We keep hearing from people in upper-floor flats that they can't reach the outside of their windows and don't want to pay a cleaner. I'd like us to make a window cleaning robot for them, about 60,000 a year. It has to stick to upright glass, wet it, wipe it and find the frame by itself. Narrow panes matter, so no more than 330 x 165 mm on the glass and 75 mm thick, and 1.2 kg at most, because people lean out with it in one hand. They will shove it onto the pane, so allow 60 N there. It should then take at least 50 N to pull it off.

It runs from our 24 V, 80 W adapter, which has an angled 5.5 x 2.1 mm barrel plug with an M8 x 0.75 screw ring. If the mains fails it must stay on the glass for 20 minutes. There's also a 4 mm safety rope, and a fall by its full length pulls with 650 N. Carry about 30 ml of water. The infrared remote has to work from indoors while the robot is outside. Cloths come off for washing without tools.

Factory cost should stay under 40 euros without the adapter. We're an ordinary small-appliance maker: our own assembly hall and test benches, and the usual suppliers within a day's drive for castings, sheet metal, plastics, rubber, machined parts, textiles, wire, springs, circuit boards, plating and packaging. Motors, bearings and cells we buy in.

---

**What a wet pane asks**

At the 1.2 kg limit the robot weighs 11.8 N. If it swings about a point 75 mm from its middle, its weight turns it back with 11.8 x 0.075 = 0.88 N m when level. The adapter gives 80 / 24 = 3.3 A for everything. Damp air has to pass through the machine without reaching grease or electronics.

**Two pads that both walk and wipe**

A tracked machine needs two motors too, plus belts, pulleys and a separate cloth, and its tracks must grip glass that it has just wetted. Two round pads do both jobs. One grips while its motor swings the body about it; the other turns and wipes; then they swap.

Pads 165 mm across on 165 mm centres would fill the size limit and raise the weight's moment to 0.97 N m. I take 150 mm centres and pads of 148.6 mm over the standing pile, which leaves 1.4 mm between them.

**One fan for two leaky cups**

A fan for each pad means a second motor and driver, against a 40 euro target. One central fan draws on both pads. The price is that a pad over an open edge weakens the other one too.

The impeller is 60 mm across. At 22,000 rpm its tip runs at 69 m/s, and density times speed squared is 5,700 Pa; I count on half, 2,800 Pa. Over the two 92 mm openings that gives 37 N. Pressure that dies away under the rings' faces, out to 71 mm radius, brings it to about 59 N.

**Keeping air out of the gears**

Drawing the air through the gear cases would be simplest, but it would carry water and lint into the grease. Instead each pad gear is hollow, with an 18 mm chimney. A 22 x 28 x 4 lip seal runs on it, and the air passes over the gear case in a lidded channel, then drops into a duct under the fan. At an estimated 1.35 l/s per pad the chimney sees about 5 m/s, which costs little pressure.

The shroud's neck runs in a groove round the inlet with 0.4 mm at each side, to limit leakage back. Exhaust cools the fan motor and leaves along a trough under the cap, through twelve slots on each side.

**Torque from a motor lying down**

Stood on the 16 mm high floor, a 47 mm motor with its 12 mm shaft reaches 75 mm before it has a roof. So the motors lie flat, and a worm turns the corner. A spur train with steps of 55 to 13 would need four stages and would run backwards under the weight.

A single-start worm drives a 28-tooth wheel, whose 13-tooth pinion drives the 55-tooth pad gear: 28 x 55 / 13 = 118. With 17 mN m at the motor and an estimated 59% efficiency, the pad gets 1.2 N m, against 0.88 N m for the weight. The current limit allows 1.75 N m. At that peak the worm's thrust is about 29 N, which a 623 ball bearing takes both ways.

The worm's 7.2 degree lead does not lock for certain, so the driver also shorts the resting motor. Cost settles on brushed motors without encoders. Motor current shows the frame, and a gyroscope gives the heading.

Each hollow hub turns in one 30 x 37 x 4 thin ball bearing. A steel retainer holds its outer ring when someone pushes the body toward the glass.

**Cloths that come off by hand**

A cleaning wheel stays screwed to each hub. The cloth sits on a separate ring that snaps on with four clips. Sixty pointed teeth on each carry the torque and find each other at any angle. The ring's flange has no openings, and the vacuum draws the wheel's foot onto it. A pull on the body can lift that foot by the 0.4 mm that the clips give before they let go, and a bare joint would leak. So a ring of soft closed-cell foam, 2 mm thick and squeezed to 1.5 mm, sits on the wheel just inside the foot and follows the gap.

**Rope, water and remote**

The rope passes through a steel eye in a 5 mm floor of the top shell, walled into the bevel, and a chute leads it out through the chassis. In a bare hole with 3.6 mm of straight wall, the 4 mm rope would press with 650 / (4 x 3.6) = 45 MPa, about where ABS yields. The eye is 6.5 mm across and spreads the pull to 650 / (6.5 x 5) = 20 MPa.

The tank fills the space at one waist, beside the fan. A felt wick feeds two ultrasonic discs, so no pump is needed. One infrared receiver looks outward through a dark window, and another looks through the glass.

**How each family is made**

At 60,000 a year, moulds pay. Top shell, cap, chassis, inner cover, wheels, hood and tank are ABS, mostly with 2 mm walls and 0.6 degrees of draft. Slides form the shell's slots and the chassis's socket niche. The rings are PP, for the clips' sake.

Pad gears are acetal. Worm wheels are PA6, moulded and then hobbed from a reamed bore. The impeller, its shroud and the fan bracket are PA6-GF30, and the impeller is moulded round a turned brass hub. Worms are turned from free-cutting steel, the rope eye from stainless steel. Motor plates and retainers are stamped from galvanised sheet. Foam, felt and flat silicone gaskets are die cut; the filler plug is moulded silicone. The cloth is formed over a ring-shaped tool and sewn to its elastic.

**Supply and leads**

At most the fan draws 0.87 A, both drives 2.2 A, spray and logic 0.15 A: 3.2 A in all. The charger waits while the robot walks.

The fan motor turns 2,000 rpm per volt. Three lithium cells at 10.8 V would reach only 21,600 rpm unloaded, so the pack has four: 14.4 V and 0.7 Ah. On the pack only the fan runs. There is no emergency stop, because a stopped fan drops the robot; the button stops the travel.

The main board lies over the upper gear case. Leads run along the chassis wall and round the fan, and none crosses a turning joint.

**Assembly and service**

Everything stacks on the chassis: socket, hub bearings, retainers, pad gears, motor units, then the worm wheels, turned down into their worms. The inner cover closes the gear cases. Fan, tank, rear receiver, hood, main board and battery follow, then the complete shell, and last the wheels and rings.

With both rings off, the six shell screws can be reached past the wheels. The button board's lead has a loop, so the shell can be laid aside.

**Check against the brief**

- Size: met, 298.6 x 148.6 x 66.8 mm over the standing pile, within 330 x 165 x 75 mm.
- Mass: met, about 0.98 kg dry and 1.01 kg with its water, against 1.2 kg.
- Pull-off of 50 N: 59 N calculated; to be tested. The vacuum holds each wheel's foot on its ring with 21 N, and the foam pushes it off with an estimated 13 N. Above 2 x (21 - 13) = 16 N the clips carry the rest, which at 50 N is 17 N on each ring. The foam must keep the joint shut while they take up their play, also after months of being squeezed.
- Push of 60 N: to be tested. All of it on one pad puts 20 N on each retainer screw.
- Adapter: to be tested. 3.2 A x 24 V = 77 W leaves only 3 W, and the fan's share is an estimate. If it takes more, the drives' current limit must come down. The socket's panel lies 19 mm inside the pad's edge; the angled plug is to be tried there.
- 20 minutes without mains: to be tested. 14.4 x 0.7 = 10.1 Wh at an estimated 21 W gives 29 minutes from a new, full pack. With 80% of that left, 8.1 Wh last 23 minutes. Cells of 0.5 Ah would give 20.6 minutes when new and fall short when aged. The 0.7 Ah must be there when the cells are drained at 21 / 14.4 = 1.5 A. Twenty minutes take 21 x 20 / 60 = 7 Wh, so the controller must refuse to start on less; that rule is still to be written.
- Rope: to be tested. The eye presses on the ABS with 20 MPa, under half of what dents it. Whether the eye stays in its seat, and whether floor, walls and shell screws hold the whole 650 N, is for the test.
- Water: met, about 30 ml. The hollow measures 15.1 cm2 on average and is 20 mm deep, which makes 30.2 ml; the lid's tongue and the felt take 0.6 ml of it.
- Remote from both sides, and finding the frame: to be tested.
- Cloths without tools: to be tested. The rings snap off by hand, but the force that the clips ask for is not yet known.
- Cost: not costed; parts and assembly must be priced against the 40 euros before release. One fan, brushed motors without encoders, moulded gears and a pumpless spray serve it.

The weakest point is grip. With the body level, a pad that holds the 1 kg robot alone carries 9.8 x 0.075 = 0.74 N m. That needs a friction coefficient of 0.74 / (29.5 x 0.059) = 0.43 from a damp cloth, and more because the same pad also carries the weight itself. The wiping pad's drag also loads the drives. I put it at 0.7 to 1.1 N m; added to the weight it would make up to 0.74 + 1.1 = 1.84 N m, above the 1.75 N m limit. So that pad must always turn the way that helps to lift the body, which the control has yet to secure. Grip and drag both need trials on wet glass first; should the grip fall short, the cloth or the suction must change.

**What could still drop it into the street**

Rope eye, battery and ring joints are sized by calculation only. All three must pass their tests before release, the battery with aged cells, because each guards against a fall.

design.py (build123d, millimetres) builds the pieces and their assembly, and ends with product, the parts list, where each made piece names the folder of its shop programs. Its other words: bodies: what moves as one, the first standing still; joins: how the copies of a body hold; joints: a tree, each at 0 in the pose drawn; stops: copies that meet at the end of a range; couples: gears, screws, belts and cables; followers: pushed along until they touch; cables: drawn only; order: each copy with the way it comes from, and how far; show: about six seconds of the product at work; stands: false if it is held, hung or bolted down; mounted: what a wall, door or bench holds; yearly: how many are made in a year; spec: the ratings, loads, sizes and flows of such a product; drives: what moves each axis; tools: tool points with their payload. Part 1 of 3:

FILE: design.py
"""Two-pad window cleaning robot, 295 x 145 x 65 mm.

Body coordinates: x across, y along the body toward the button, z away from the glass, origin on the glass between the pads,
with the pile pressed flat.
Drive coordinates: the same z, origin on a pad's axis, u toward the worm, v along the worm.
"""
import math
from functools import cache

from build123d import *


# Layout
PAD_Y = 75
PAD_R = 74.3  # with the pile standing up
HEIGHT = 65
LOBE_Z = 61
DECK_Z = 46.5
SEAM_Z = 35.5
BASE_Z = 14
BODY_R = 69.5
WAIST = 63.5  # half width
WALL = 2
DRAFT = 0.6
SKIN_DRAFT = 2
SHUT_OFF = 3  # where the halves of a mould close on each other
FLOOR_Z = BASE_Z + WALL
CEILING_Z = LOBE_Z - WALL
PLAY = 0.1
PRESS = 0.08  # on a diameter, in plastic
LAND = 2.8  # length of a moulded seat without draft

# Thread-forming screws: diameter, length, head diameter, head height; then pilot, clearance hole and boss
SCREW = (2.9, 9.5, 5.5, 2.4)
SCREW_PILOT, SCREW_HOLE, SCREW_BOSS = 2.3, 3.3, 6.2
SMALL_SCREW = (2.2, 6.5, 4.2, 1.8)
SMALL_PILOT, SMALL_HOLE, SMALL_BOSS = 1.7, 2.6, 4.8
MOTOR_SCREW = (2.5, 4, 5, 2.1)
MOTOR_SCREW_HOLE = 2.8

# Top shell and what sits in it
FLAT_R = 53.5
BEVEL_R, BEVEL_BLEND = 69.4, 4  # where the bevel would reach the deck, and the radius that blends it in
DRUM_R = 46.1
CAP_R = 43.6
CAP_Z = HEIGHT - WALL
SEAM_GAP = 0.2
BUTTON_Y, BUTTON_D, BUTTON_FLANGE, BUTTON_SUNK = 52, 16, 18.4, 0.3
SCALLOP_R = 12.9  # the drum's hollow round the button
CAP_NOTCH_R = 15.3
WINDOW_Y, WINDOW_L, WINDOW_W, WINDOW_EARS = 72, 40.5, 19.8, 47
LAMP_Y, LAMP_PITCH, LAMP_D = 90, 11, 4
LAMPS = [(k * LAMP_PITCH, LAMP_Y) for k in (-1, 0, 1)]
LAMP_SEAT_Z, FLANGE_T = 56.2, 1.2
VENT_Z, VENT_PITCH, VENT_W, VENT_ROWS = 62, 3.6, 1.3, 4
VENT_MIDDLE, VENT_WEB, VENT_END, VENT_STEP = 12.2, 1.8, 21.5, 2
ROPE_Y, ROPE_RECESS_W, ROPE_FLOOR_Z, ROPE_HOLE = -135, 7, 50, 4.5
ROPE_FLOOR_T, ROPE_WAY_W, ROPE_BEND, ROPE_EXIT_Z = 5, 5.4, 9, 26.3  # a chute turns the rope's end out through the chassis wall
ROPE_EYE_D, ROPE_EYE_Z = 6.5, (44.5, 50.5)  # a steel eye, proud of the floor at both ends
LIP_H, LIP_INSET = 2, 1.1
HOOK_X, HOOK_Y, HOOK_W, HOOK_T, HOOK_Z, BARB = 21, 33.6, 6, 1.2, 54, 0.5
PILLARS = [(35, 122), (-35, 122), (-55, 62), (-35, -122), (35, -122), (55, -62)]
PILLAR_Z, PILLAR_D, PILLAR_BORE = 40, 9.6, 6.4

# Chassis
CHASSIS_INSET, CHASSIS_EDGE_R = 0.3, 5
RIB_T, RIB_H = 1.2, 4
FLOOR_RIBS = (90, 127, 160)  # degrees in drive coordinates
SOCKET_ANGLE, SOCKET_Z = 250, 25
SOCKET_R, NICHE_W, NICHE_TOP = 55, 15.5, 33  # the niche's back from the lower pad's axis: a right-angle plug stays inside the pad's rim
SOCKET_D, SOCKET_FLATS, SOCKET_FLANGE, SOCKET_NOSE, SOCKET_PANEL = 8, 7.2, 11, 6, 2.5  # barrel plug 5.5 x 2.1
SOCKET_BACK, SOCKET_TAG, SOCKET_TAG_Y = 7, 4, 2
NUT_AF, NUT_H = 11, 2.2
KEEPERS, KEEPER_W, KEEPER_SLOT, KEEPER_FLOOR_Z, KEEPER_Z = [(59, -22), (45.2, -75)], 8, 1.3, 21.3, 27.5  # slotted ribs that hold the supply lead

# Pad drives: the worm turns the worm wheel, whose pinion turns the pad gear
MODULE, PRESSURE_ANGLE, BACKLASH = 1, 20, 0.1
IDLER_TEETH, PINION_TEETH, GEAR_TEETH, SHIFT = 28, 13, 55, 0.3
WORM_U, AXIS_Z = 46, 30.2
WORM_PITCH_D, WORM_SHANK, WORM_NECK = 8, 5.4, 4.8
HELIX = math.degrees(math.asin(MODULE / WORM_PITCH_D))
WORM_LEAD = math.pi * MODULE / math.cos(math.radians(HELIX))
IDLER_PITCH_R = IDLER_TEETH * WORM_LEAD / (2 * math.pi)
IDLER_REACH, IDLER_U = MODULE * (PINION_TEETH + GEAR_TEETH) / 2 + PLAY, WORM_U - WORM_PITCH_D / 2 - IDLER_PITCH_R - PLAY
IDLER_ANGLE = math.degrees(math.acos(IDLER_U / IDLER_REACH))
IDLER_V = IDLER_REACH * math.sin(math.radians(IDLER_ANGLE))
IDLER = (IDLER_U, IDLER_V)  # the worm wheel's axis
IDLER_W, IDLER_BORE, IDLER_END_PLAY, IDLER_GATE = 5, 4.1, 0.2, (8, 0)
PINION_Z, GEAR_Z = (18, 26), (17.7, 25.3)
PIN_D, PIN_L, PIN_Z, PIN_BOSS, PIN_SEAT = 4, 24, 13, 8.4, 3.95
WORM_START, WORM_THREAD, WORM_SHOULDER, WORM_END, WORM_CHAMFER = -16, 6, 12, 18, 0.3
WORM_BORE, WORM_BORE_L, WORM_DRILL, WORM_DRILL_POINT = 2.28, 10.5, 2.15, 1.25
WORM_MOUTH, WORM_MOUTH_L = 2.35, 4.5  # guides the shaft, and keeps the pressed length short
MOTOR_V = 1
MOTOR_D, MOTOR_L, MOTOR_CAP, MOTOR_TABS, MOTOR_TAB_X = 27.7, 47, 5.5, 5, 9.1  # 390 can
MOTOR_SHAFT, MOTOR_SHAFT_L, MOTOR_BOSS, MOTOR_BOSS_H, MOTOR_SCREW_X = 2.3, 12, 10, 2, 8
PLATE_W, PLATE_T, PLATE_TOP, SLOT_Z, MOTOR_FLOAT = 29, 1.2, 7.3, 22, 0.3
CRADLE_V, HUMP_V = -38, -9
TIP_D, TIP_OD, TIP_B, TIP_RINGS = 3, 10, 4, (5.2, 5.7)  # 623, which takes the worm's thrust both ways
TIP_V, WORM_JOURNAL = IDLER_V + WORM_SHOULDER + TIP_B / 2, TIP_D - 0.03
CLIP_GROOVE, CLIP_OD, CLIP_T, CLIP_GROOVE_W = 1.9, 4.5, 0.5, 0.55  # DIN 6799
SADDLE_T, SADDLE_NOTCH, SADDLE_Z = 1.8, 6.8, 35
BEARING_D, BEARING_OD, BEARING_B, BEARING_BALL, BEARING_BALLS = 30, 37, 4, 1.8, 24  # 6706
BEARING_PITCH = (BEARING_D + BEARING_OD) / 2
BEARING_Z = 15
BEARING_TOP = BEARING_Z + BEARING_B
BEARING_WEB_D, BEARING_SHOULDER_D, UNDER_Z = 35.4, 32.4, 11.7
RETAINER_T, RETAINER_R, RETAINER_LUG_R = 1, 21, 2.5
RETAINER_SCREWS = (90, 210, 330)
HUB_END_Z, HUB_SEAT_Z, HUB_SPOKES, GATE_STUB = 10, 12.5, 4, 2.6
SEAL_D, SEAL_OD, SEAL_W = 22, 28, 4

# Gear cases, air way and inner cover
GEAR_ROOM_R, IDLER_ROOM_R = 29.5, 16.3
POCKET_U, POCKET_V, POCKET_STEP = (31.25, 60.75), (-1, 30), (52, 7)  # round the motor plate, and narrower round the worm
SPLIT_Z, ROOF_Z = 26, 40
SEAL_Z = SPLIT_Z + WALL
CHIMNEY_Z = SEAL_Z + SEAL_W + 0.5
DUCT_W, DUCT_END_R = 32, 32.3
CHANNEL_W, CHANNEL_END_R, LID_T, LID_LEDGE = 28.4, 37, 1.5, 0.9
GASKET_T, GASKET_GAP, GASKET_W = 1.5, 1, 3
COVER_LUGS = [((0, 37.3), (0, 30.5)), ((-23.5, -31.5), (-17, -31.5)), ((23.5, -31.5), (17, -31.5)), ((58.3, 14), (53, 14))]  # screw, and its root in the wall
BOARD_POSTS, ROOF_POST = [(-20, 63), (-17, 92), (20, 57.5)], (20, 87)  # the last stands on the gear case
BOARD_SCREWS = BOARD_POSTS + [ROOF_POST]
PORT, PORT_D, PORT_SEAL_D, PORT_SEAL_BORE, PORT_SEAL_T = (-6, 57), 2, 11, 5, 3.5

# Fan
WELL_R, INLET_D = 34, 18
NECK_T, NECK_Z, NECK_GAP, NECK_END_GAP, GROOVE_WALL = 1.3, 26.5, 0.4, 1, 1.3  # the shroud's neck runs in a groove round the inlet
FAN_SCREWS = [(x, y) for x in (-22, 22) for y in (-33.5, 33.5)]
BRACKET_Z = ROOF_Z + GASKET_GAP
FAN_Z = BRACKET_Z + WALL
FAN_D, FAN_H, FAN_BASE_D, FAN_BASE_T, FAN_STATOR_D, FAN_PILOT, FAN_SHAFT, FAN_SCREW_R = 31, 12, 28, 3, 26, 8, 3, 9
FAN_SEAT_T = 1.3
INSERT_D, INSERT_BORE, INSERT_L, INSERT_GROOVE, INSERT_GROOVE_W, INSERT_CHAMFER = 5, 3.02, 6.5, 4.4, 1.5, 0.3
IMPELLER_R, IMPELLER_Z, IMPELLER_T, BLADES, BLADE_H, BLADE_T, EYE_D = 30, 36.7, 1.5, 7, 6, 1.3, 21
BLADE_PATH = ((11.5, 0), (21, 36), (29, 58))  # radius and angle: swept back
BLADE_GROOVE, SHAFT_STOP_T, SHAFT_VENT = 0.5, 1.2, 1.2
NECK_GROOVE_R, NECK_GROOVE_Z = (EYE_D / 2 - NECK_GAP, EYE_D / 2 + NECK_T + NECK_GAP), NECK_Z - NECK_END_GAP
BALANCE_R, BALANCE_H = (26.5, 28.5), 1
HOOD_R, HOOD_TOP, HOOD_T, HOOD_DRAFT = 36.3, 60.5, 1.7, 3
HOOD_H = HOOD_TOP - FAN_Z
TROUGH_X, TROUGH_W, TROUGH_T, CHEEK_GAP = 46.5, 48, 1.2, 0.4
CHEEK_FOOT_X, CHEEK_KNEE_Z = 44, 48.4  # the cheeks follow the shell's bevels
HOOD_POSTS = [(0, 27), (0, -27)]
HOOD_NOTCH = (113, 6, 3.5)  # angle, width and height of the way for the fan's leads

# Pads
CLOTH_T, PILE_T = 3, 4.8  # pressed on the glass, and free
CLOTH_BORE_R, CLOTH_BEND = PAD_R - PILE_T, 1.5  # before it is stretched over the ring
RING_R, RING_RIM_Z, RING_BORE_R, COLLAR_Z, COLLAR_T = 71, 7.5, 46, 13, 1.6  # under the cloth
STUD_ROWS, STUD_D, STUD_H = (58, 66), 1.2, 1
RING_RIBS, RING_CLIPS, CLIP_W, CLIP_ARCH_W, CLIP_SLOT = 20, 4, 11, 5.4, 1.4
DOGS, DOG_W, DOG_R, DOG_GAP = 60, 2, (44, 45.7), 0.2  # pointed teeth on ring and wheel, which find each other at any angle
LEDGE_Z = CLOTH_T + WALL
ELASTIC_R, ELASTIC_T, ELASTIC_H, HEM_H = 53.4, 1, 5, 0.8
HEM_R = ELASTIC_R + ELASTIC_T
WHEEL_R, WHEEL_Z, WHEEL_RIM_Z, WHEEL_RIB_Z, WHEEL_RIBS = 50.8, 6.5, 11, 3.5, 12
SPOKE_T, LABYRINTH_R = 2.4, 26.5
RING_SEAL_R, RING_SEAL_T = (47, 48.7), 2  # foam just inside the wheel's foot, squeezed to 1.5

TANK_X, TANK_Y, TANK_HOLLOW_R = (-60.2, -30.5), (-15, 52.5), 37.5
TANK_T, TANK_RIM_Z, TANK_LUG_Z, TANK_LUG_T, TANK_LUG_W, GUSSET_H = 1.5, 41.2, 22, 3.6, 9.6, 9
TANK_LUGS = [((-51, -19), (-51, -14.5)), ((-45, 56), (-45, 52))]
OUTLETS = [(-48.5, -4), (-48.5, 13.6)]
DISC_D, DISC_T, OUTLET_D, WASHER_BORE, WASHER_T, WASHER_SQUEEZED = 16, 0.7, 9, 12, 2, 1.5
DISC_Z = FLOOR_Z + WASHER_SQUEEZED
TANK_Z = DISC_Z + DISC_T + WASHER_SQUEEZED
FILLER, FILLER_D, FILLER_NECK, FILLER_HEAD, FILLER_VENT = (-54, 3), 6.4, 9, 11, 0.5
FILLER_SEAL_D, FILLER_SEAL_T, TETHER_L, TETHER_STUD = 13.4, 2.5, 14, 3
WICK_T = 5

# Electrics
BOARD_T = 1.6
MAIN_Z = 42.5
MAIN_OUTLINE = [(-28, 46), (34.5, 46), (34.5, 81.5), (47, 81.5), (47, 99), (25, 121), (-25, 121), (-47, 99), (-47, 54.5), (-28, 54.5)]
PANEL_Z, PANEL_W, PANEL_Y = 51.5, 37, (46.5, 102)
PANEL_SCREWS = [(-14.5, 52), (14.5, 52), (0, 98)]
SWITCH_W, SWITCH_BODY, SWITCH_H, SWITCH_PLUNGER = 6, 3.7, 4.7, 3.5  # the button takes up 0.3 of its 1.3 of travel, and so neither rattles nor sticks
PIP_D, PIP_H = 3, 0.3  # the pip presses the switch's rubber dome on by this much after it has made contact
SWITCH_TRAVEL = SWITCH_H - SWITCH_BODY + PIP_H
RECEIVER, RECEIVER_Z, RECEIVER_SIZE, RECEIVER_SCREW_Y, REAR_WINDOW_D = (48, -6), 22, (15, 30), 11.3, 11
RECEIVER_HEADER = (0, 5.7)  # on its board: the pins come through beside the receiver
BATTERY_SIZE, BATTERY_Y, BATTERY_TAPE = (58, 52, 14.6), -77, (24, 36, 1)  # four 14500 cells side by side
TAPE_Y, BATTERY_Z, FENCE_H = -71, ROOF_Z + BATTERY_TAPE[2], 6
SOUNDER, SOUND_HOLE, SOUND_PITCH = (-8, 114), 1.8, 3  # under the main board, over holes in the chassis
# JST housings: pitch, length over the end pins, depth, the socket's height, and the height with its plug in
XH, PH = (2.5, 4.9, 5.8, 7, 9.8), (2, 3.9, 4.5, 6, 8)
# Main board's sockets: series, pins, middle, and the angle of the row
SOCKETS = {
    "Supply": (XH, 4, (41.5, 90.3), 90),  # two contacts of 3 A to each pole
    "Battery": (XH, 3, (27.5, 50.5), 180),
    "Fan": (XH, 3, (-28.5, 59.5), 0),
    "Upper motor": (PH, 2, (29.5, 68), 0),
    "Lower motor": (PH, 2, (-42.5, 72), 90),
    "Spray": (PH, 4, (-40.5, 59.5), 0),
    "Panel": (PH, 8, (-42.5, 88), 90),
    "Receiver": (PH, 3, (35.5, 102), 135),
}
PANEL_SOCKET = (12.2, 77)  # lies on its side, mouth toward +x

DRIVES = [Rot(0, 0, turn) * Pos(0, PAD_Y) for turn in (180, 0)]  # lower, upper
ALONG_WORM = Pos(WORM_U, 0, AXIS_Z) * Rot(-90, 0, 0)
MOTOR, WORM = (ALONG_WORM * Pos(0, 0, v) for v in (MOTOR_V, IDLER_V))
NICHE = Pos(0, -PAD_Y) * Rot(0, 0, SOCKET_ANGLE) * Pos(SOCKET_R, 0)
DC_SOCKET = NICHE * Pos(0, 0, SOCKET_Z) * Rot(0, 90, 0)
UPRIGHT = Plane((0, 0, PAD_Y + PAD_R), x_dir=(0, -1, 0), z_dir=(-1, 0, 0)).location  # as it hangs on a window
STANDING = (Align.CENTER, Align.CENTER, Align.MIN)
HANGING = (Align.CENTER, Align.CENTER, Align.MAX)
CUT = Mode.SUBTRACT


# Features that many pieces share

def lean(height, angle=DRAFT):
    return abs(height) * math.tan(math.radians(angle))


def polar(radius, angle):
    return radius * math.cos(math.radians(angle)), radius * math.sin(math.radians(angle))


def at_drives(*points):
    """Points in drive coordinates, as body coordinates at both drives."""
    return [tuple((drive * Pos(*point)).position)[:2] for drive in DRIVES for point in points]


def drafted(sketch, root, tip, angle=DRAFT):
    """A sketch at height root, drawn up or down to height tip, narrowing by the draft angle."""
    solids = []
    for face in sketch.faces():
        face = face if face.normal_at().Z > 0 else -face
        solid = Solid.extrude_taper(face, (0, 0, abs(tip - root)), angle) if angle else Solid.extrude(face, (0, 0, abs(tip - root)))
        solids.append(Pos(0, 0, root) * (solid if tip > root else solid.mirror(Plane.XY)))
    return solids


def draw(sketch, root, tip, angle=DRAFT, mode=Mode.ADD):
    add(drafted(sketch, root, tip, angle), mode=mode)


def posts(points, root, tip, diameter, angle=DRAFT, mode=Mode.ADD):
    """Round bosses, or cored holes, of that diameter at the tip and wider at the root."""
    wide, narrow = diameter / 2 + lean(tip - root, angle), diameter / 2
    with Locations(*[(x, y, min(root, tip)) for x, y in points]):
        if angle:
            Cone(*((wide, narrow) if tip > root else (narrow, wide)), abs(tip - root), align=STANDING, mode=mode)
        else:
            Cylinder(narrow, abs(tip - root), align=STANDING, mode=mode)


def holes(points, mouth, end, diameter):
    posts(points, mouth, end, diameter, 0, CUT)


def pilots(points, mouth, end, diameter):
    """Cored holes for thread-forming screws, of that diameter halfway down."""
    posts(points, mouth, end, diameter - lean(end - mouth), mode=CUT)


def turned(profile, mode=Mode.ADD):
    """Revolves a closed profile of (radius, z) corners about the z axis; a third number rounds that corner."""
    revolve(Plane.XZ * outline(profile), Axis.Z, mode=mode)


def outline(corners, radius=0):
    with BuildSketch() as sketch:
        with BuildLine():
            Polyline(*[corner[:2] for corner in corners], close=True)
        make_face()
        for x, y, *rounding in corners:
            if rounding or radius:
                fillet(sketch.vertices().sort_by_distance((x, y, 0))[0], rounding[0] if rounding else radius)
    return sketch.sketch


def strip(xs, ys, radius=0):
    return outline([(xs[0], ys[0]), (xs[1], ys[0]), (xs[1], ys[1]), (xs[0], ys[1])], radius)


def about(middle, width):
    return middle - width / 2, middle + width / 2


def lug(eye, root, width):
    """A round-ended tongue from a root in a wall out to an eye."""
    reach = math.dist(eye, root)
    with BuildSketch() as sketch:
        with Locations(Pos(*eye) * Rot(0, 0, math.degrees(math.atan2(root[1] - eye[1], root[0] - eye[0])))):
            Circle(width / 2)
            Rectangle(reach, width, align=(Align.MIN, Align.CENTER))
    return sketch.sketch


def flat_ring(outside, bore, thickness):
    with BuildPart() as ring:
        Cylinder(outside / 2, thickness, align=STANDING)
        Hole(bore / 2)
    return ring.part


CENTRE = [(0, 0)]
PADS = [(0, -PAD_Y), (0, PAD_Y)]
COVER_SCREWS = at_drives(*[eye for eye, _ in COVER_LUGS])
RETAINER_POINTS = at_drives(*[polar(RETAINER_R, angle) for angle in RETAINER_SCREWS])
IDLERS = at_drives(IDLER)
TANK_SCREWS = [eye for eye, _ in TANK_LUGS]
RECEIVER_SCREWS = [(RECEIVER[0], RECEIVER[1] + side * RECEIVER_SCREW_Y) for side in (-1, 1)]


# Top shell

@cache
def body_plan(inset):
    """The figure of eight: two lobes, and a hollow arc at each waist."""
    radius, waist = BODY_R - inset, WAIST - inset
    hollow = (PAD_Y**2 + waist**2 - radius**2) / (2 * (radius - waist))
    x, y = (waist + hollow) * radius / (radius + hollow), PAD_Y * hollow / (radius + hollow)
    with BuildSketch() as plan:
        with BuildLine():
            for side in (1, -1):
                ThreePointArc((side * x, -side * y), (side * waist, 0), (side * x, side * y))
                ThreePointArc((side * x, side * y), (0, side * (PAD_Y + radius)), (-side * x, side * y))
        make_face()
    return plan.sketch


def cap_plan(grow):
    with BuildSketch() as plan:
        Circle(CAP_R + grow)
        with Locations((0, BUTTON_Y)):
            Circle(CAP_NOTCH_R - grow, mode=CUT)
        fillet(plan.vertices().group_by(Axis.Y)[-1], 1 + grow)
    return plan.sketch


def lobes(wall):
    """Skirt, deck and the two bevelled lobes, that far inside the skin."""
    slope = (BEVEL_R - FLAT_R) / (LOBE_Z - DECK_Z)
    foot, deck = BEVEL_R - wall * (math.hypot(1, slope) - slope), DECK_Z - wall
    with BuildPart() as lobe:
        turned([(0, SEAM_Z), (PAD_Y - 1, SEAM_Z), (PAD_Y - 1, deck), (foot, deck, BEVEL_BLEND + wall), (foot - BEVEL_R + FLAT_R, LOBE_Z - wall, 3 - wall), (0, LOBE_Z - wall)])
    with BuildPart() as body:
        with Locations((0, 0, SEAM_Z)):
            Box(4 * BODY_R, 6 * BODY_R, deck - SEAM_Z, align=STANDING)
        with Locations(*[Pos(x, y) * Rot(0, 0, -math.copysign(90, y)) for x, y in PADS]):
            add(lobe.part)
        draw(body_plan(wall), SEAM_Z, HEIGHT, SKIN_DRAFT, Mode.INTERSECT)
    return body.part


def rope_plan(width):
    """From the rope's hole out through the lower end."""
    return lug((0, ROPE_Y), (0, -PAD_Y - PAD_R), width)


def off_axis(edge):
    return math.hypot((edge @ 0.5).X, (edge @ 0.5).Y)


@cache
def shell_skin():
    with BuildPart() as recess:
        draw(rope_plan(ROPE_RECESS_W + 0.4), LOBE_Z, ROPE_FLOOR_Z, 1)
        fillet(recess.edges().group_by(Axis.Z)[0].sort_by(Axis.Y)[1:], 1)
    with BuildPart() as skin:
        add(lobes(0))
        with Locations(Rot(0, 0, 90)):
            posts(CENTRE, DECK_Z - 1, HEIGHT, 2 * DRUM_R, SKIN_DRAFT)
        with Locations((0, BUTTON_Y, LOBE_Z)):
            Cone(SCALLOP_R - 1.5, SCALLOP_R, HEIGHT - LOBE_Z, rotation=(0, 0, 90), align=STANDING, mode=CUT)
        skirt = [face for face in skin.faces() if face.bounding_box().min.Z < SEAM_Z + 0.1]
        fillet([e for face in skirt for e in face.edges() if e.bounding_box().min.Z > DECK_Z - 0.1], 1)  # skirt's shoulder
        fillet([e for e in skin.edges() if e.geom_type == GeomType.BSPLINE and LOBE_Z < (e @ 0.5).Z < HEIGHT], 2)  # scallop's corners
        fillet([e for e in skin.edges() if e.geom_type != GeomType.LINE and off_axis(e) < DRUM_R + 1 and e.bounding_box().max.Z < LOBE_Z + 0.1], 1.8)  # drum's foot
        fillet(skin.edges().group_by(Axis.Z)[-1], 1)
        add(recess.part, mode=CUT)
        bevel = skin.faces().filter_by(GeomType.CONE).sort_by_distance((ROPE_RECESS_W, ROPE_Y, ROPE_FLOOR_Z + 5))[0]
        fillet(bevel.edges().filter_by(lambda e: e.bounding_box().size.X < ROPE_RECESS_W + 1 and e.center().Y < ROPE_Y + ROPE_RECESS_W), 0.6)  # recess's rim
    return skin.part


@cache
def shell_room():
    with BuildPart() as rope_way:
        draw(rope_plan(ROPE_WAY_W), SEAM_Z, ROPE_FLOOR_Z - ROPE_FLOOR_T)
        draw(body_plan(WALL + 0.8), SEAM_Z, HEIGHT, SKIN_DRAFT, Mode.INTERSECT)
    with BuildPart() as room:
        add(lobes(WALL))
        draw(cap_plan(SEAM_GAP + lean(CAP_Z - SEAM_Z)), SEAM_Z, CAP_Z)
        draw(body_plan(LIP_INSET), SEAM_Z, SEAM_Z + LIP_H + 0.3, 0)
        draw(rope_plan(ROPE_RECESS_W + 2 * WALL + 0.4), HEIGHT, SEAM_Z, mode=CUT)  # walls that tie the rope's eye into bevel and skirt
        add(rope_way.part)
    return room.part


def vent_slots():
    """Four rows of three slots, seen along x."""
    with BuildSketch() as slots:
        for row in range(VENT_ROWS):
            z, start, end = VENT_Z - row * VENT_PITCH, VENT_MIDDLE / 2 + VENT_WEB, VENT_END - row * VENT_STEP
            with Locations((0, z)):
                SlotOverall(VENT_MIDDLE, VENT_W)
            with Locations(((start + end) / 2, z), (-(start + end) / 2, z)):
                SlotOverall(end - start, VENT_W)
    return Plane.YZ * slots.sketch


def window_plan(grow, length=WINDOW_L):
    with BuildSketch() as plan:
        SlotOverall(length + 2 * grow, WINDOW_W + 2 * grow)
    return plan.sketch


def make_top_shell():
    with BuildPart() as ledge:  # the cap lies on it, and hooks under the lips
        draw(strip(about(0, 2 * CAP_R), (HOOK_Y + PLAY, DRUM_R)), CAP_Z, CAP_Z - WALL)
        for x in (-HOOK_X, HOOK_X):
            draw(strip(about(x, HOOK_W + 2), (HOOK_Y + PLAY, HOOK_Y + WALL)), CAP_Z, HOOK_Z)
        mirror(about=Plane.XZ)
        add(shell_room(), mode=Mode.INTERSECT)
    with BuildPart() as bosses:
        posts(PILLARS, LOBE_Z, PILLAR_Z, SCREW_BOSS)
        posts(PANEL_SCREWS, LOBE_Z, PANEL_Z + BOARD_T, SMALL_BOSS)
        posts(LAMPS, LOBE_Z, LAMP_SEAT_Z, LAMP_D + 2.8)
        pilots(PILLARS, PILLAR_Z, CEILING_Z, SCREW_PILOT)
        pilots(PANEL_SCREWS, PANEL_Z + BOARD_T, CEILING_Z, SMALL_PILOT)
        add(lobes(WALL / 2), mode=Mode.INTERSECT)
    with BuildPart() as shell:
        add(shell_skin())
        extrude(vent_slots(), DRUM_R + 2, both=True, mode=CUT)
        add(shell_room(), mode=CUT)
        draw(cap_plan(SEAM_GAP), CAP_Z, HEIGHT, 0, CUT)
        add([ledge.part, bosses.part])
        draw(Pos(0, WINDOW_Y) * window_plan(PLAY), CEILING_Z, LOBE_Z, 0, CUT)
        holes([(0, BUTTON_Y)], CEILING_Z, LOBE_Z, BUTTON_D + 2 * SEAM_GAP)
        holes(LAMPS, LAMP_SEAT_Z, LOBE_Z, LAMP_D + 2 * PLAY)
        posts(LAMPS, LOBE_Z, LOBE_Z - 0.3, LAMP_D + 2 * PLAY, 45, CUT)
        holes([FILLER], DECK_Z - WALL, DECK_Z + 1, FILLER_NECK + 0.6)
        holes([(FILLER[0], FILLER[1] + TETHER_L)], DECK_Z - WALL, DECK_Z + 1, TETHER_STUD + 2 * PLAY)
        holes([(0, ROPE_Y)], ROPE_EYE_Z[0], ROPE_EYE_Z[0] + LAND, ROPE_EYE_D - PRESS / 2)
        posts([(0, ROPE_Y)], ROPE_EYE_Z[1] + 0.5, ROPE_EYE_Z[0] + LAND, ROPE_EYE_D - PRESS / 2, mode=CUT)
    return shell.part


def make_cap():
    catch = HOOK_Z - CAP_Z - 2 * PLAY
    hook = [(HOOK_Y - HOOK_T - 0.1, 0), (HOOK_Y, 0), (HOOK_Y, catch), (HOOK_Y + PLAY + BARB, catch), (HOOK_Y + PLAY + BARB, catch - 0.5),
            (HOOK_Y - 0.3, catch - 2.3), (HOOK_Y - HOOK_T + 0.05, catch - 2.3)]
    with BuildPart() as hooks:
        extrude(Plane.YZ * outline(hook), HOOK_W, both=True)
        draw(strip(about(0, HOOK_W), about(HOOK_Y, 8)), 0, 2 * catch, mode=Mode.INTERSECT)
    with BuildPart() as cap:
        extrude(cap_plan(0), WALL)
        fillet(cap.edges().group_by(Axis.Z)[-1], 0.5)
        with Locations(*[Rot(0, 0, turn) * Pos(x, 0) for turn in (0, 180) for x in (-HOOK_X, HOOK_X)]):
            add(hooks.part)
    return cap.part


def make_infrared_window():
    with BuildPart() as window:
        extrude(window_plan(0), WALL)
        extrude(window_plan(0, WINDOW_EARS), -FLANGE_T)
        draw(window_plan(-1.6), -FLANGE_T, WALL - 1.5, 2, CUT)
    return window.part


def make_button():
    """Its pip works the switch; the rim round the pip lands on the switch's body, which takes a hard push."""
    top, pip = WALL - BUTTON_SUNK, PANEL_Z + BOARD_T + SWITCH_H - CEILING_Z
    with BuildPart() as button:
        turned([(0, top - 1.4), (0.7, top - 1.4), (0.72, pip), (PIP_D / 2, pip), (PIP_D / 2, pip + PIP_H), (2.4, pip + PIP_H), (2.45, top - 1.5), (BUTTON_D / 2 - 1.5, top - 1.5), (BUTTON_D / 2 - 1.4, -FLANGE_T),
                (BUTTON_FLANGE / 2, -FLANGE_T), (BUTTON_FLANGE / 2, 0), (BUTTON_D / 2, 0), (BUTTON_D / 2, top, 0.4), (0, top)])
    return button.part


def make_rope_eye():
    """Takes the rope on its rounded rims and spreads the pull over the shell's floor."""
    bore, outside, height = ROPE_HOLE / 2, ROPE_EYE_D / 2, ROPE_EYE_Z[1] - ROPE_EYE_Z[0]
    with BuildPart() as eye:
        turned([(bore, 0, 0.7), (outside - 0.2, 0), (outside, 0.2), (outside, height - 0.2), (outside - 0.2, height), (bore, height, 0.7)])
    return eye.part


def make_light_guide():
    with BuildPart() as guide:
        Cylinder(LAMP_D / 2, LOBE_Z - LAMP_SEAT_Z, align=STANDING)
        fillet(guide.edges().sort_by(Axis.Z)[-1], 0.6)
        Cylinder(LAMP_D / 2 + 1, FLANGE_T, align=HANGING)
    return guide.part


# Chassis and inner cover, which close the two gear cases and the duct between them.
# The air rises through each pad gear's chimney into a channel on top of the cover, and drops from there into the duct: it never meets the gears.

def gear_house_plans(grow):
    """The worm's pocket and the worm wheel's room, that far outside the walls' inner face, in drive coordinates."""
    (left, right), (back, front), (step_u, step_v) = POCKET_U, POCKET_V, POCKET_STEP
    corners = [(left - grow, back - grow), (right + grow, back - grow), (right + grow, step_v + grow), (step_u + grow, step_v + grow, 3 - grow), (step_u + grow, front + grow), (left - grow, front + grow)]
    with BuildSketch() as room:
        with Locations(IDLER):
            Circle(IDLER_ROOM_R + grow)
    return [outline(corners, 1 + grow), room.sketch]


@cache
def duct_plan(grow):
    """The duct under the fan, from one gear case to the other."""
    with BuildSketch() as plan:
        Rectangle(DUCT_W + 2 * grow, 2 * PAD_Y)
        with Locations(*PADS):
            Circle(DUCT_END_R - grow, mode=CUT)
        fillet(plan.vertices(), 1.5 + grow)
    return plan.sketch


@cache
def channel_plan(grow):
    """From a pad's axis to the fan's well, in drive coordinates."""
    with BuildSketch() as plan:
        add(lug((0, 0), (0, -PAD_Y), CHANNEL_W + 2 * grow))
        with Locations((0, -PAD_Y)):
            Circle(CHANNEL_END_R - grow, mode=CUT)
        fillet(plan.vertices().group_by(Axis.Y)[0], 1.5 + grow)
    return plan.sketch


def along_worm(diameter, vs):
    """A round seat on the worm's axis, in drive coordinates."""
    with BuildPart() as seat:
        with Locations(ALONG_WORM * Pos(0, 0, vs[0])):
            Cylinder(diameter / 2, vs[1] - vs[0], align=STANDING)
    return seat.part


def saddle_plan(grow):
    """Round the bearing on the worm's tip, in drive coordinates."""
    return strip(about(WORM_U, TIP_OD + 2 * grow), about(TIP_V, TIP_B + 2 * grow))


def saddle_core():
    """The hollow under the bearing's seat, open to the underside."""
    with BuildPart() as core:
        draw(saddle_plan(0.1), BASE_Z, AXIS_Z)
        add(along_worm(TIP_OD + 2 * SADDLE_T, about(TIP_V, 2 * TIP_B)), mode=CUT)
    return core.part


def chute_side(grow):
    """What lies over the rope's chute, that far under its face."""
    back, floor, front = ROPE_Y + ROPE_WAY_W / 2 + grow, ROPE_EXIT_Z - grow, -PAD_Y - PAD_R
    with BuildPart() as side:
        extrude(Plane.YZ * outline([(back, ROOF_Z), (back, floor, ROPE_BEND + grow), (front, floor), (front, ROOF_Z)]), ROPE_RECESS_W, both=True)
    return side.part


def rope_chute():
    with BuildPart() as chute:
        draw(strip(about(0, ROPE_WAY_W + 2 * lean(ROOF_Z - SPLIT_Z, SHUT_OFF)), (-PAD_Y - PAD_R, ROPE_Y + ROPE_WAY_W)), ROOF_Z, SPLIT_Z, SHUT_OFF)
        add(chute_side(0), mode=Mode.INTERSECT)
    return chute.part


def chute_core():
    """The hollow under the rope's chute, open to the underside."""
    with BuildPart() as core:
        draw(strip(about(0, ROPE_WAY_W), (CHASSIS_INSET + WALL + 0.7 - PAD_Y - BODY_R, ROPE_Y + ROPE_WAY_W / 2)), BASE_Z, SEAM_Z)
        add(chute_side(WALL), mode=CUT)
    return core.part


def socket_neck(grow):
    """The DC socket's thread, with two flats that keep it from turning."""
    with BuildPart() as neck:
        posts(CENTRE, -SOCKET_PANEL - 2 * grow, SOCKET_NOSE, SOCKET_D + 2 * grow, 0)
        Box(2 * SOCKET_D, SOCKET_FLATS + 2 * grow, 4 * SOCKET_NOSE, mode=Mode.INTERSECT)
    return neck.part


def niche_room():
    """The niche and the hole for the DC socket, seen from the socket: x points toward the glass."""
    with BuildPart() as room:
        draw(strip((SOCKET_Z - NICHE_TOP, SOCKET_Z - FLOOR_Z - 0.5), about(0, NICHE_W), 2), 0, 3 * NICHE_W, -DRAFT)
        add(socket_neck(PLAY))
    return room.part


def tub(inset, top, bottom, edge):
    with BuildPart() as body:
        draw(body_plan(inset), top, bottom, SKIN_DRAFT)
        fillet(body.edges().group_by(Axis.Z)[0], edge)
    return body.part


def chassis_gear_case():
    """The walls round one drive, in drive coordinates."""
    with BuildPart() as case:
        posts(CENTRE, BASE_Z + 1, SPLIT_Z, 2 * (GEAR_ROOM_R + WALL))
        for plan in gear_house_plans(WALL + 0.1):
            draw(plan, BASE_Z + 1, SPLIT_Z)
        draw(saddle_plan(SADDLE_T + 0.2), BASE_Z + 1, SADDLE_Z)
        for eye, root in COVER_LUGS:
            posts([eye], BASE_Z + 1, SPLIT_Z, SCREW_BOSS)
            draw(lug(eye, root, 1.4), BASE_Z + 1, SPLIT_Z - 3)
        for angle in FLOOR_RIBS:
            draw(Rot(0, 0, angle) * strip((GEAR_ROOM_R + 1, BODY_R - CHASSIS_INSET - 2.3), about(0, RIB_T)), FLOOR_Z - 0.1, FLOOR_Z + RIB_H)
        draw(strip(about(WORM_U, MOTOR_D + 1), about(CRADLE_V, WALL)), BASE_Z + 1, SPLIT_Z - GASKET_GAP)
        posts(CENTRE, SPLIT_Z, BASE_Z, 2 * GEAR_ROOM_R, mode=CUT)
        pocket, room = gear_house_plans(0)
        draw(pocket, SPLIT_Z, BASE_Z, mode=CUT)
        draw(room, SADDLE_Z, BASE_Z, mode=CUT)
    return case.part


def chassis_drive_mounts():
    """What stands on the floor of one gear case, in drive coordinates."""
    slot_u, slot_v = about(WORM_U, PLATE_W + 2 * PLAY), (MOTOR_V - MOTOR_FLOAT, MOTOR_V + PLATE_T + MOTOR_FLOAT)
    with BuildPart() as mounts:
        for side in ((slot_u[0] - 1.5, slot_u[0] + 2.8), (slot_u[1] - 2.8, slot_u[1] + 1.5)):
            draw(strip(side, (POCKET_V[0] - 1, slot_v[1] + 1.6)), BASE_Z + 1, SLOT_Z)
        draw(strip(slot_u, slot_v), SLOT_Z, FLOOR_Z, mode=CUT)
    return mounts.part


def make_chassis():
    with BuildPart() as fittings:
        draw(duct_plan(WALL + 0.1), BASE_Z + 1, SPLIT_Z - GASKET_GAP)
        draw(duct_plan(0), SPLIT_Z - GASKET_GAP, BASE_Z, mode=CUT)
        with Locations(*DRIVES):
            add([chassis_gear_case(), chassis_drive_mounts()])
        draw(duct_plan(GASKET_W + 0.3), SPLIT_Z - GASKET_GAP, SPLIT_Z, 0, CUT)
        posts(PILLARS, BASE_Z + 1, PILLAR_Z, PILLAR_D, 1)
        posts(RECEIVER_SCREWS, BASE_Z + 1, RECEIVER_Z, SMALL_BOSS)
        posts(TANK_SCREWS, BASE_Z + 1, TANK_LUG_Z, SCREW_BOSS)
        for screw, outlet in zip(TANK_SCREWS, OUTLETS):  # ribs against the gaskets' push
            draw(lug(screw, outlet, WALL), BASE_Z + 1, TANK_Z - 0.4)
        for x, y in KEEPERS:
            draw(strip(about(x, KEEPER_W), about(y, WALL)), BASE_Z + 1, KEEPER_Z)
            draw(strip(about(x, KEEPER_SLOT + 2 * lean(KEEPER_Z - KEEPER_FLOOR_Z)), about(y, 2 * WALL)), KEEPER_Z, KEEPER_FLOOR_Z, mode=CUT)
        posts(OUTLETS, BASE_Z + 1, TANK_Z - 0.4, DISC_D + 3.2, 0)
        holes(OUTLETS, FLOOR_Z, TANK_Z, DISC_D + 0.4)
        for x, y in OUTLETS:  # ways for the discs' leads
            draw(strip((x, x + DISC_D), about(y, 4)), TANK_Z, FLOOR_Z, 0, CUT)
        draw(NICHE * strip((-SOCKET_PANEL - lean(SOCKET_Z - SOCKET_FLANGE / 2 - BASE_Z - 1), BODY_R - SOCKET_R), about(0, NICHE_W + 2 * WALL + 0.4), 2), BASE_Z + 1, NICHE_TOP + WALL)
        draw(strip(about(0, ROPE_WAY_W + 2 * WALL), (-PAD_Y - BODY_R, ROPE_Y + ROPE_WAY_W / 2 + WALL), 1), BASE_Z + 1, SEAM_Z - 2 * PLAY)
        add(tub(CHASSIS_INSET + 0.8, DECK_Z, BASE_Z + 0.8, CHASSIS_EDGE_R - 1), mode=Mode.INTERSECT)
    with BuildPart() as chassis:
        add(tub(CHASSIS_INSET, SEAM_Z, BASE_Z, CHASSIS_EDGE_R))
        draw(body_plan(LIP_INSET + 1.5 * PLAY), SEAM_Z, SEAM_Z + LIP_H, 0)
        draw(rope_plan(ROPE_RECESS_W + 2 * WALL + 0.6), SEAM_Z, SEAM_Z + LIP_H, 0, CUT)
        add(tub(CHASSIS_INSET + WALL, SEAM_Z + LIP_H, FLOOR_Z, CHASSIS_EDGE_R - WALL), mode=CUT)
        add(fittings.part)
        for root, tip in ((FLOOR_Z, BEARING_TOP), (BASE_Z, UNDER_Z)):
            posts(PADS, root, tip, BEARING_OD + 2 * WALL, 0)
            posts(RETAINER_POINTS, root, tip, SMALL_BOSS, 0)
        for root, tip in ((FLOOR_Z, PINION_Z[0] - IDLER_END_PLAY), (BASE_Z, UNDER_Z)):
            posts(IDLERS, root, tip, PIN_BOSS, 0)
        holes(PADS, BEARING_Z + LAND, BEARING_Z, BEARING_OD - PRESS)
        posts(PADS, BEARING_TOP, BEARING_Z + LAND, BEARING_OD - PRESS, 1, CUT)
        posts(PADS, BEARING_TOP, BEARING_TOP - 0.3, BEARING_OD, 45, CUT)
        posts(PADS, UNDER_Z, BEARING_Z, BEARING_WEB_D, mode=CUT)
        holes(IDLERS, PINION_Z[0], PIN_Z, PIN_SEAT)
        posts(IDLERS, PINION_Z[0], PINION_Z[0] - 0.5, PIN_SEAT, 45, CUT)
        with Locations(*DRIVES):
            add(along_worm(MOTOR_D + 2 * PLAY, (CRADLE_V - WALL, POCKET_V[0] + 0.5)), mode=CUT)
            for diameter, length in ((TIP_OD + PLAY / 2, TIP_B + PLAY), (SADDLE_NOTCH, 2.2 * TIP_B)):  # the bearing's seat, and the way through both its shoulders
                draw(strip(about(WORM_U, diameter), about(TIP_V, length)), AXIS_Z, SADDLE_Z, -DRAFT, CUT)
                add(along_worm(diameter, about(TIP_V, length)), mode=CUT)
            draw(saddle_plan(0.5), SADDLE_Z, SADDLE_Z - 0.5, 45, CUT)
            add(saddle_core(), mode=CUT)
        add([rope_chute(), chute_core(), DC_SOCKET * niche_room()], mode=CUT)
        pilots(RETAINER_POINTS, BEARING_TOP, UNDER_Z + 1.2, SMALL_PILOT)
        pilots(RECEIVER_SCREWS, RECEIVER_Z, FLOOR_Z - 0.4, SMALL_PILOT)
        pilots(TANK_SCREWS, TANK_LUG_Z, FLOOR_Z - 0.4, SCREW_PILOT)
        pilots(COVER_SCREWS, SPLIT_Z, FLOOR_Z, SCREW_PILOT)
        posts(PILLARS, BASE_Z, PILLAR_Z - WALL, PILLAR_BORE, 1, CUT)
        holes(PILLARS, PILLAR_Z - WALL, PILLAR_Z, SCREW_HOLE)
        posts(OUTLETS, BASE_Z, FLOOR_Z, OUTLET_D, 25, CUT)
        holes([RECEIVER], BASE_Z, FLOOR_Z, REAR_WINDOW_D + 2 * PLAY)
        with Locations((*SOUNDER, BASE_Z)):
            with GridLocations(SOUND_PITCH, SOUND_PITCH, 3, 3):
                Cylinder(SOUND_HOLE / 2, WALL, align=STANDING, mode=CUT)
    return chassis.part


def hump(radius, vs, angle=DRAFT):
    """The half-round over a motor, on legs that lean for draft, in drive coordinates."""
    foot = radius + lean(AXIS_Z - SPLIT_Z, angle)
    with BuildPart() as arch:
        with BuildSketch(Plane.XZ):
            with BuildLine():
                crown = ThreePointArc((WORM_U - radius, AXIS_Z), (WORM_U, AXIS_Z + radius), (WORM_U + radius, AXIS_Z))
                Polyline(crown @ 1, (WORM_U + foot, SPLIT_Z), (WORM_U - foot, SPLIT_Z), crown @ 0)
            make_face()
        extrude(amount=PAD_Y, both=True)
        draw(strip(about(WORM_U, 4 * radius), vs), SPLIT_Z, HEIGHT, angle, Mode.INTERSECT)
    return arch.part


@cache
def cover_room():
    """What the cover leaves free over one drive, in drive coordinates."""
    with BuildPart() as room:
        for plan in gear_house_plans(0):
            draw(plan, SPLIT_Z, ROOF_Z - WALL)
        add(hump(MOTOR_D / 2 + PLAY, (HUMP_V - 3, MOTOR_V + 1.6), SHUT_OFF))
        draw(strip((WORM_U - TIP_OD / 2 - SADDLE_T - 0.8, POCKET_U[1]), about(TIP_V, TIP_B + 2 * SADDLE_T + 1.6)), SPLIT_Z, AXIS_Z + TIP_OD / 2 + PLAY, SHUT_OFF)  # over the saddle
    return room.part


def neck_groove():
    """A labyrinth round the shroud's neck, against the air that would leak back into the inlet."""
    (inner, outer), taper = NECK_GROOVE_R, lean(SEAL_Z - NECK_GROOVE_Z)
    with BuildPart() as groove:
        turned([(inner, SEAL_Z), (inner + taper, NECK_GROOVE_Z), (outer - taper, NECK_GROOVE_Z), (outer, SEAL_Z)])
    return groove.part


def make_inner_cover():
    """The two worm wheels' pins locate it; the lip seals take up what is left."""
    side, rear = BATTERY_SIZE[0] / 2 + 0.4, BATTERY_Y - BATTERY_SIZE[1] / 2 - 0.4
    with BuildPart() as shaft:  # from the channel down into the duct
        draw(channel_plan(0), SPLIT_Z, SEAL_Z, 0)
        holes(CENTRE, SPLIT_Z, SEAL_Z, 2 * DUCT_END_R)
    with BuildPart() as cover:
        posts(CENTRE, SPLIT_Z, ROOF_Z, 2 * (WELL_R + WALL))
        draw(duct_plan(GASKET_W), SPLIT_Z, SEAL_Z, 0)
        posts(PADS, SPLIT_Z, SEAL_Z, 2 * (GEAR_ROOM_R + WALL), 0)
        posts(FAN_SCREWS, SPLIT_Z, ROOF_Z, SCREW_BOSS)
        for x, y in FAN_SCREWS:
            draw(lug((x, y), (0.87 * x, 0.87 * y), 3), SPLIT_Z, ROOF_Z)
        with Locations(*DRIVES):
            for plan in [*gear_house_plans(WALL + 0.1), channel_plan(WALL + 0.1)]:
                draw(plan, SPLIT_Z, ROOF_Z)
            add(hump(MOTOR_D / 2 + PLAY + WALL, (HUMP_V, MOTOR_V + 1.6 + WALL), SHUT_OFF))
            draw(saddle_plan(0), AXIS_Z + TIP_OD / 2, ROOF_Z - WALL, 0)  # keeps the worm's bearing in its seat
            for eye, root in COVER_LUGS:
                draw(lug(eye, root, SCREW_BOSS + 1), SPLIT_Z, SEAL_Z, 0)
            add(cover_room(), mode=CUT)
            draw(channel_plan(lean(ROOF_Z - SEAL_Z)), ROOF_Z, SEAL_Z, mode=CUT)
            draw(channel_plan(LID_LEDGE), ROOF_Z, ROOF_Z - LID_T, 1, CUT)
            add(shaft.part, mode=CUT)
        posts(CENTRE, ROOF_Z, SEAL_Z, 2 * (WELL_R - lean(ROOF_Z - SEAL_Z)), mode=CUT)
        posts(CENTRE, SPLIT_Z, NECK_GROOVE_Z - GROOVE_WALL, 2 * (NECK_GROOVE_R[1] + GROOVE_WALL))
        add(neck_groove(), mode=CUT)
        for mouth in (NECK_GROOVE_Z - GROOVE_WALL, SEAL_Z):
            posts(CENTRE, mouth, SPLIT_Z, INLET_D, mode=CUT)
        holes(COVER_SCREWS, SPLIT_Z, SEAL_Z, SCREW_HOLE)
        pilots(FAN_SCREWS, ROOF_Z, SEAL_Z, SCREW_PILOT)
        posts(PADS, SEAL_Z, SEAL_Z + SEAL_W, SEAL_OD + 2 * WALL - 0.4)
        holes(PADS, SEAL_Z, SEAL_Z + LAND, SEAL_OD - PRESS)
        posts(PADS, SEAL_Z + SEAL_W, SEAL_Z + LAND, SEAL_OD - PRESS, 5, CUT)
        holes(PADS, SPLIT_Z, SEAL_Z, SEAL_D + 1.5)
        pin_boss = AXIS_Z + IDLER_W / 2 + IDLER_END_PLAY
        posts(IDLERS, ROOF_Z - 1, pin_boss, PIN_BOSS)
        pilots(IDLERS, pin_boss, ROOF_Z - WALL, PIN_D + 2 * PLAY)
        posts(IDLERS, pin_boss, pin_boss + 0.6, PIN_D + 2 * PLAY, 45, CUT)
        posts(BOARD_POSTS, SEAL_Z, MAIN_Z, SMALL_BOSS)
        posts(BOARD_POSTS, SPLIT_Z, MAIN_Z - SMALL_SCREW[1] - 0.7, 2, mode=CUT)
        posts([ROOF_POST], MAIN_Z - SMALL_SCREW[1] - 0.5, MAIN_Z, SMALL_BOSS, 0)
        pilots(BOARD_SCREWS, MAIN_Z, MAIN_Z - SMALL_SCREW[1] + 0.8, SMALL_PILOT)
        # The battery lies on two ribs beside its tape, between three fences
        draw(strip((CHANNEL_W / 2 + 1.5, side + 0.5), about(-PAD_Y, 1.5)), SEAL_Z, BATTERY_Z)
        draw(strip((side, side + 1.7), about(-PAD_Y, 8)), SEAL_Z, BATTERY_Z + FENCE_H)
        draw(strip(about(3 - IDLER_U, RIB_T), about(-PAD_Y - IDLER_V + 5, 16)), ROOF_Z, BATTERY_Z, 0)
        for xs, ys in (((-side - 1.5, -side), about(-PAD_Y - IDLER_V + 5, 12)), (about(6 - IDLER_U, 10), (rear - 1.5, rear))):
            draw(strip(xs, ys), ROOF_Z, BATTERY_Z + FENCE_H)
    return cover.part


def make_channel_lid():
    """Welded into its rebate. The pressure sensor looks through the upper lid's port; the battery's tape closes the lower one's."""  # the energy director is left out
    with BuildPart() as lid:
        extrude(channel_plan(LID_LEDGE - PLAY), LID_T)
        holes([(PORT[0], PORT[1] - PAD_Y)], 0, LID_T, PORT_D)
    return lid.part


def make_duct_gasket():
    with BuildPart() as gasket:
        with BuildSketch():
            add(duct_plan(GASKET_W))
            add(duct_plan(0), mode=CUT)
        extrude(amount=GASKET_T)
    return gasket.part


def make_rear_window():
    with BuildPart() as window:
        Cylinder(REAR_WINDOW_D / 2, WALL, align=HANGING)
        Cylinder(REAR_WINDOW_D / 2 + 1.5, FLANGE_T, align=STANDING)
        posts(CENTRE, FLANGE_T, 1.5 - WALL, REAR_WINDOW_D - 3, 3, CUT)  # room for the receiver's lens
    return window.part


# Pad drives

def gear_plan(teeth, shift=0, helix=0):
    """Involute teeth with round roots, seen along the axis; a gap looks toward +x."""
    slant, flank = math.cos(math.radians(helix)), math.tan(math.radians(PRESSURE_ANGLE))
    pitch_r, angle, thickness = MODULE * teeth / 2 / slant, math.atan(flank / slant), (MODULE * (math.pi / 2 + 2 * shift * flank) - BACKLASH) / slant
    base_r, root_r, tip_r = pitch_r * math.cos(angle), pitch_r + MODULE * (shift - 1.25), pitch_r + MODULE * (shift + 1)

    def half_tooth(radius):
        here = math.acos(base_r / radius)
        return math.degrees(thickness / (2 * pitch_r) + math.tan(angle) - angle - math.tan(here) + here)

    foot_r, pitch = max(base_r, root_r + 0.3 * MODULE), 360 / teeth
    radii = (foot_r, 0.6 * foot_r + 0.4 * tip_r, tip_r)
    edges = []
    for tooth in range(teeth):
        middle = (tooth + 0.5) * pitch
        rising = [polar(r, middle - half_tooth(r)) for r in radii]
        falling = [polar(r, middle + half_tooth(r)) for r in radii[::-1]]
        root = [falling[-1], polar(root_r, middle + pitch / 2), polar(foot_r, middle + pitch - half_tooth(foot_r))]
        edges += [Edge.make_three_point_arc(*rising), Edge.make_line(rising[-1], falling[0]), Edge.make_three_point_arc(*falling), Edge.make_three_point_arc(*root)]
    return Face(Wire(edges))

def make_pad_gear():
    """The air passes up through its hollow hub and its chimney, on which the cover's lip seal runs."""
    bore, seat, shoulder, chimney = BEARING_D / 2 - WALL, (BEARING_D + PRESS) / 2, BEARING_SHOULDER_D / 2, SEAL_D / 2
    rim, web, top = RETAINER_R + RETAINER_LUG_R + 0.4, (GEAR_Z[1] - WALL, GEAR_Z[1]), CHIMNEY_Z
    with BuildPart() as gear:
        draw(Rot(0, 0, IDLER_ANGLE) * gear_plan(GEAR_TEETH, -SHIFT), *GEAR_Z, 0)
        holes(CENTRE, *GEAR_Z, 2 * chimney)
        posts(CENTRE, GEAR_Z[0], web[0], 2 * rim, mode=CUT)
        turned([(bore + 0.15, HUB_END_Z), (seat - 0.6, HUB_END_Z), (seat - 0.12, HUB_END_Z + 0.5), (seat, BEARING_TOP - LAND), (seat, BEARING_TOP), (shoulder, BEARING_TOP), (shoulder + 0.1, web[0]),
                (shoulder + 0.1, web[1]), (chimney + 0.06, web[1]), (chimney - 0.01, top - 0.8), (chimney - 0.5, top), (chimney - WALL + 0.1, top), (chimney - WALL, web[0]), (bore, web[0])])
        with PolarLocations(0, HUB_SPOKES):
            draw(strip((bore - 1, seat + 1), about(0, SPOKE_T + 0.2)), HUB_END_Z, HUB_SEAT_Z, 0, CUT)  # keys on the cleaning wheel's spokes
            draw(strip((0, bore + 1), about(0, WALL)), web[0], HUB_SEAT_Z)
        posts(CENTRE, web[0], HUB_SEAT_Z, SCREW_BOSS)
        posts(CENTRE, web[0], top, GATE_STUB, 2)  # it is gated here
        pilots(CENTRE, HUB_SEAT_Z, web[0] - WALL, SCREW_PILOT)
    return gear.part


def make_worm_wheel():
    """Right-hand helical teeth for the worm, over the pinion for the pad gear. It runs in grease on a fixed pin."""
    low, high = about(AXIS_Z, IDLER_W)
    twist = math.degrees(IDLER_W * math.tan(math.radians(HELIX)) / IDLER_PITCH_R)
    hub, waist, rim = PIN_D / 2 + WALL, MODULE * (PINION_TEETH / 2 + SHIFT + 1) + 0.2, IDLER_PITCH_R - 3.2 * MODULE
    with BuildPart() as wheel:
        add(Solid.extrude_linear_with_rotation(Pos(0, 0, low) * Rot(0, 0, -twist / 2) * gear_plan(IDLER_TEETH, helix=HELIX), (0, 0, low), (0, 0, IDLER_W), twist))
        posts(CENTRE, low, PINION_Z[1], 2 * waist, 10)
        draw(Rot(0, 0, IDLER_ANGLE) * gear_plan(PINION_TEETH, SHIFT), *PINION_Z, 0)
        turned([(hub, high), (hub + 0.1, low), (waist - WALL, low), (waist - WALL + 0.1, low + WALL), (rim - 0.1, low + WALL), (rim, high)], CUT)
        posts([IDLER_GATE], low + WALL, high, GATE_STUB, 2)  # it is gated here, clear of the thrust face
        holes(CENTRE, PINION_Z[0], high, IDLER_BORE)
        posts(CENTRE, PINION_Z[0], PINION_Z[0] + 0.4, IDLER_BORE, 45, CUT)
    return wheel.part


def make_worm():
    """One start, right hand; z runs from the mesh point toward the tip. It is pressed on with the shaft's far end supported."""
    tip_r, root_r, shank_r = WORM_PITCH_D / 2 + MODULE, WORM_PITCH_D / 2 - 1.25 * MODULE, WORM_SHANK / 2
    journal_r, drill_r, floor, clip = WORM_JOURNAL / 2, WORM_DRILL / 2, WORM_START + WORM_BORE_L, WORM_SHOULDER + TIP_B
    flank = [(r, WORM_LEAD / 4 + (r - WORM_PITCH_D / 2) * math.tan(math.radians(PRESSURE_ANGLE))) for r in (root_r, tip_r + 0.2)]
    with BuildPart() as groove:
        with BuildLine() as path:
            Helix(WORM_LEAD, WORM_LEAD, WORM_PITCH_D / 2)
        sweep(Plane.XZ * outline(flank + [(r, -z) for r, z in flank[::-1]]), path.line, is_frenet=True)
    with BuildPart() as worm:
        turned([(0, WORM_START), (shank_r - WORM_CHAMFER, WORM_START), (shank_r, WORM_START + WORM_CHAMFER), (shank_r, -WORM_THREAD), (tip_r, -WORM_THREAD), (tip_r, WORM_THREAD), (WORM_NECK / 2, WORM_THREAD),
                (WORM_NECK / 2, WORM_SHOULDER), (journal_r, WORM_SHOULDER), (journal_r, clip), (CLIP_GROOVE / 2, clip), (CLIP_GROOVE / 2, clip + CLIP_GROOVE_W), (journal_r, clip + CLIP_GROOVE_W),
                (journal_r, WORM_END - WORM_CHAMFER), (journal_r - WORM_CHAMFER, WORM_END), (0, WORM_END)])
        for turn in range(-math.ceil(WORM_THREAD / WORM_LEAD) - 1, math.ceil(WORM_THREAD / WORM_LEAD) + 1):
            add(Pos(0, 0, turn * WORM_LEAD) * groove.part, mode=CUT)
        turned([(0, WORM_START), (drill_r, WORM_START), (drill_r, floor + 0.6), (0, floor + WORM_DRILL_POINT)], CUT)
        holes(CENTRE, WORM_START, floor, WORM_BORE)
        holes(CENTRE, WORM_START, WORM_START + WORM_MOUTH_L, WORM_MOUTH)
        posts(CENTRE, WORM_START, WORM_START + WORM_CHAMFER, WORM_MOUTH, 45, CUT)
    return worm.part


def make_motor_plate():
    """Lies on the motor's face; y points toward the floor."""
    with BuildPart() as plate:
        with BuildSketch():
            add(strip(about(0, PLATE_W), (-PLATE_TOP, AXIS_Z - FLOOR_Z), 1))
            Circle(MOTOR_BOSS / 2 + PLAY / 2, mode=CUT)
            with GridLocations(2 * MOTOR_SCREW_X, 0, 2, 1):
                Circle(MOTOR_SCREW_HOLE / 2, mode=CUT)
        extrude(amount=PLATE_T)
    return plate.part


def retainer_plan():
    with BuildSketch() as plan:
        Circle(BEARING_OD / 2 + WALL)
        with Locations(*[polar(RETAINER_R, angle) for angle in RETAINER_SCREWS]):
            Circle(RETAINER_LUG_R)
        fillet(plan.vertices().filter_by(lambda v: abs(math.hypot(v.X, v.Y) - BEARING_OD / 2 - WALL) < 0.01), 1.5)
    return plan.sketch


def make_bearing_retainer():
    with BuildPart() as retainer:
        extrude(retainer_plan(), RETAINER_T)
        holes(CENTRE, 0, RETAINER_T, BEARING_WEB_D)
        holes([polar(RETAINER_R, angle) for angle in RETAINER_SCREWS], 0, RETAINER_T, SMALL_HOLE)
    return retainer.part


# Pads

def dog(rs, root, tip):
    """A tooth between two radii, with a ridge at its tip."""
    eaves = tip + math.copysign(DOG_W / 2, root - tip)
    with BuildPart() as tooth:
        extrude(Plane.YZ.offset(rs[0]) * outline([(-DOG_W / 2, root), (DOG_W / 2, root), (DOG_W / 2, eaves), (0, tip), (-DOG_W / 2, eaves)]), rs[1] - rs[0], dir=(1, 0, 0))
    return tooth.part
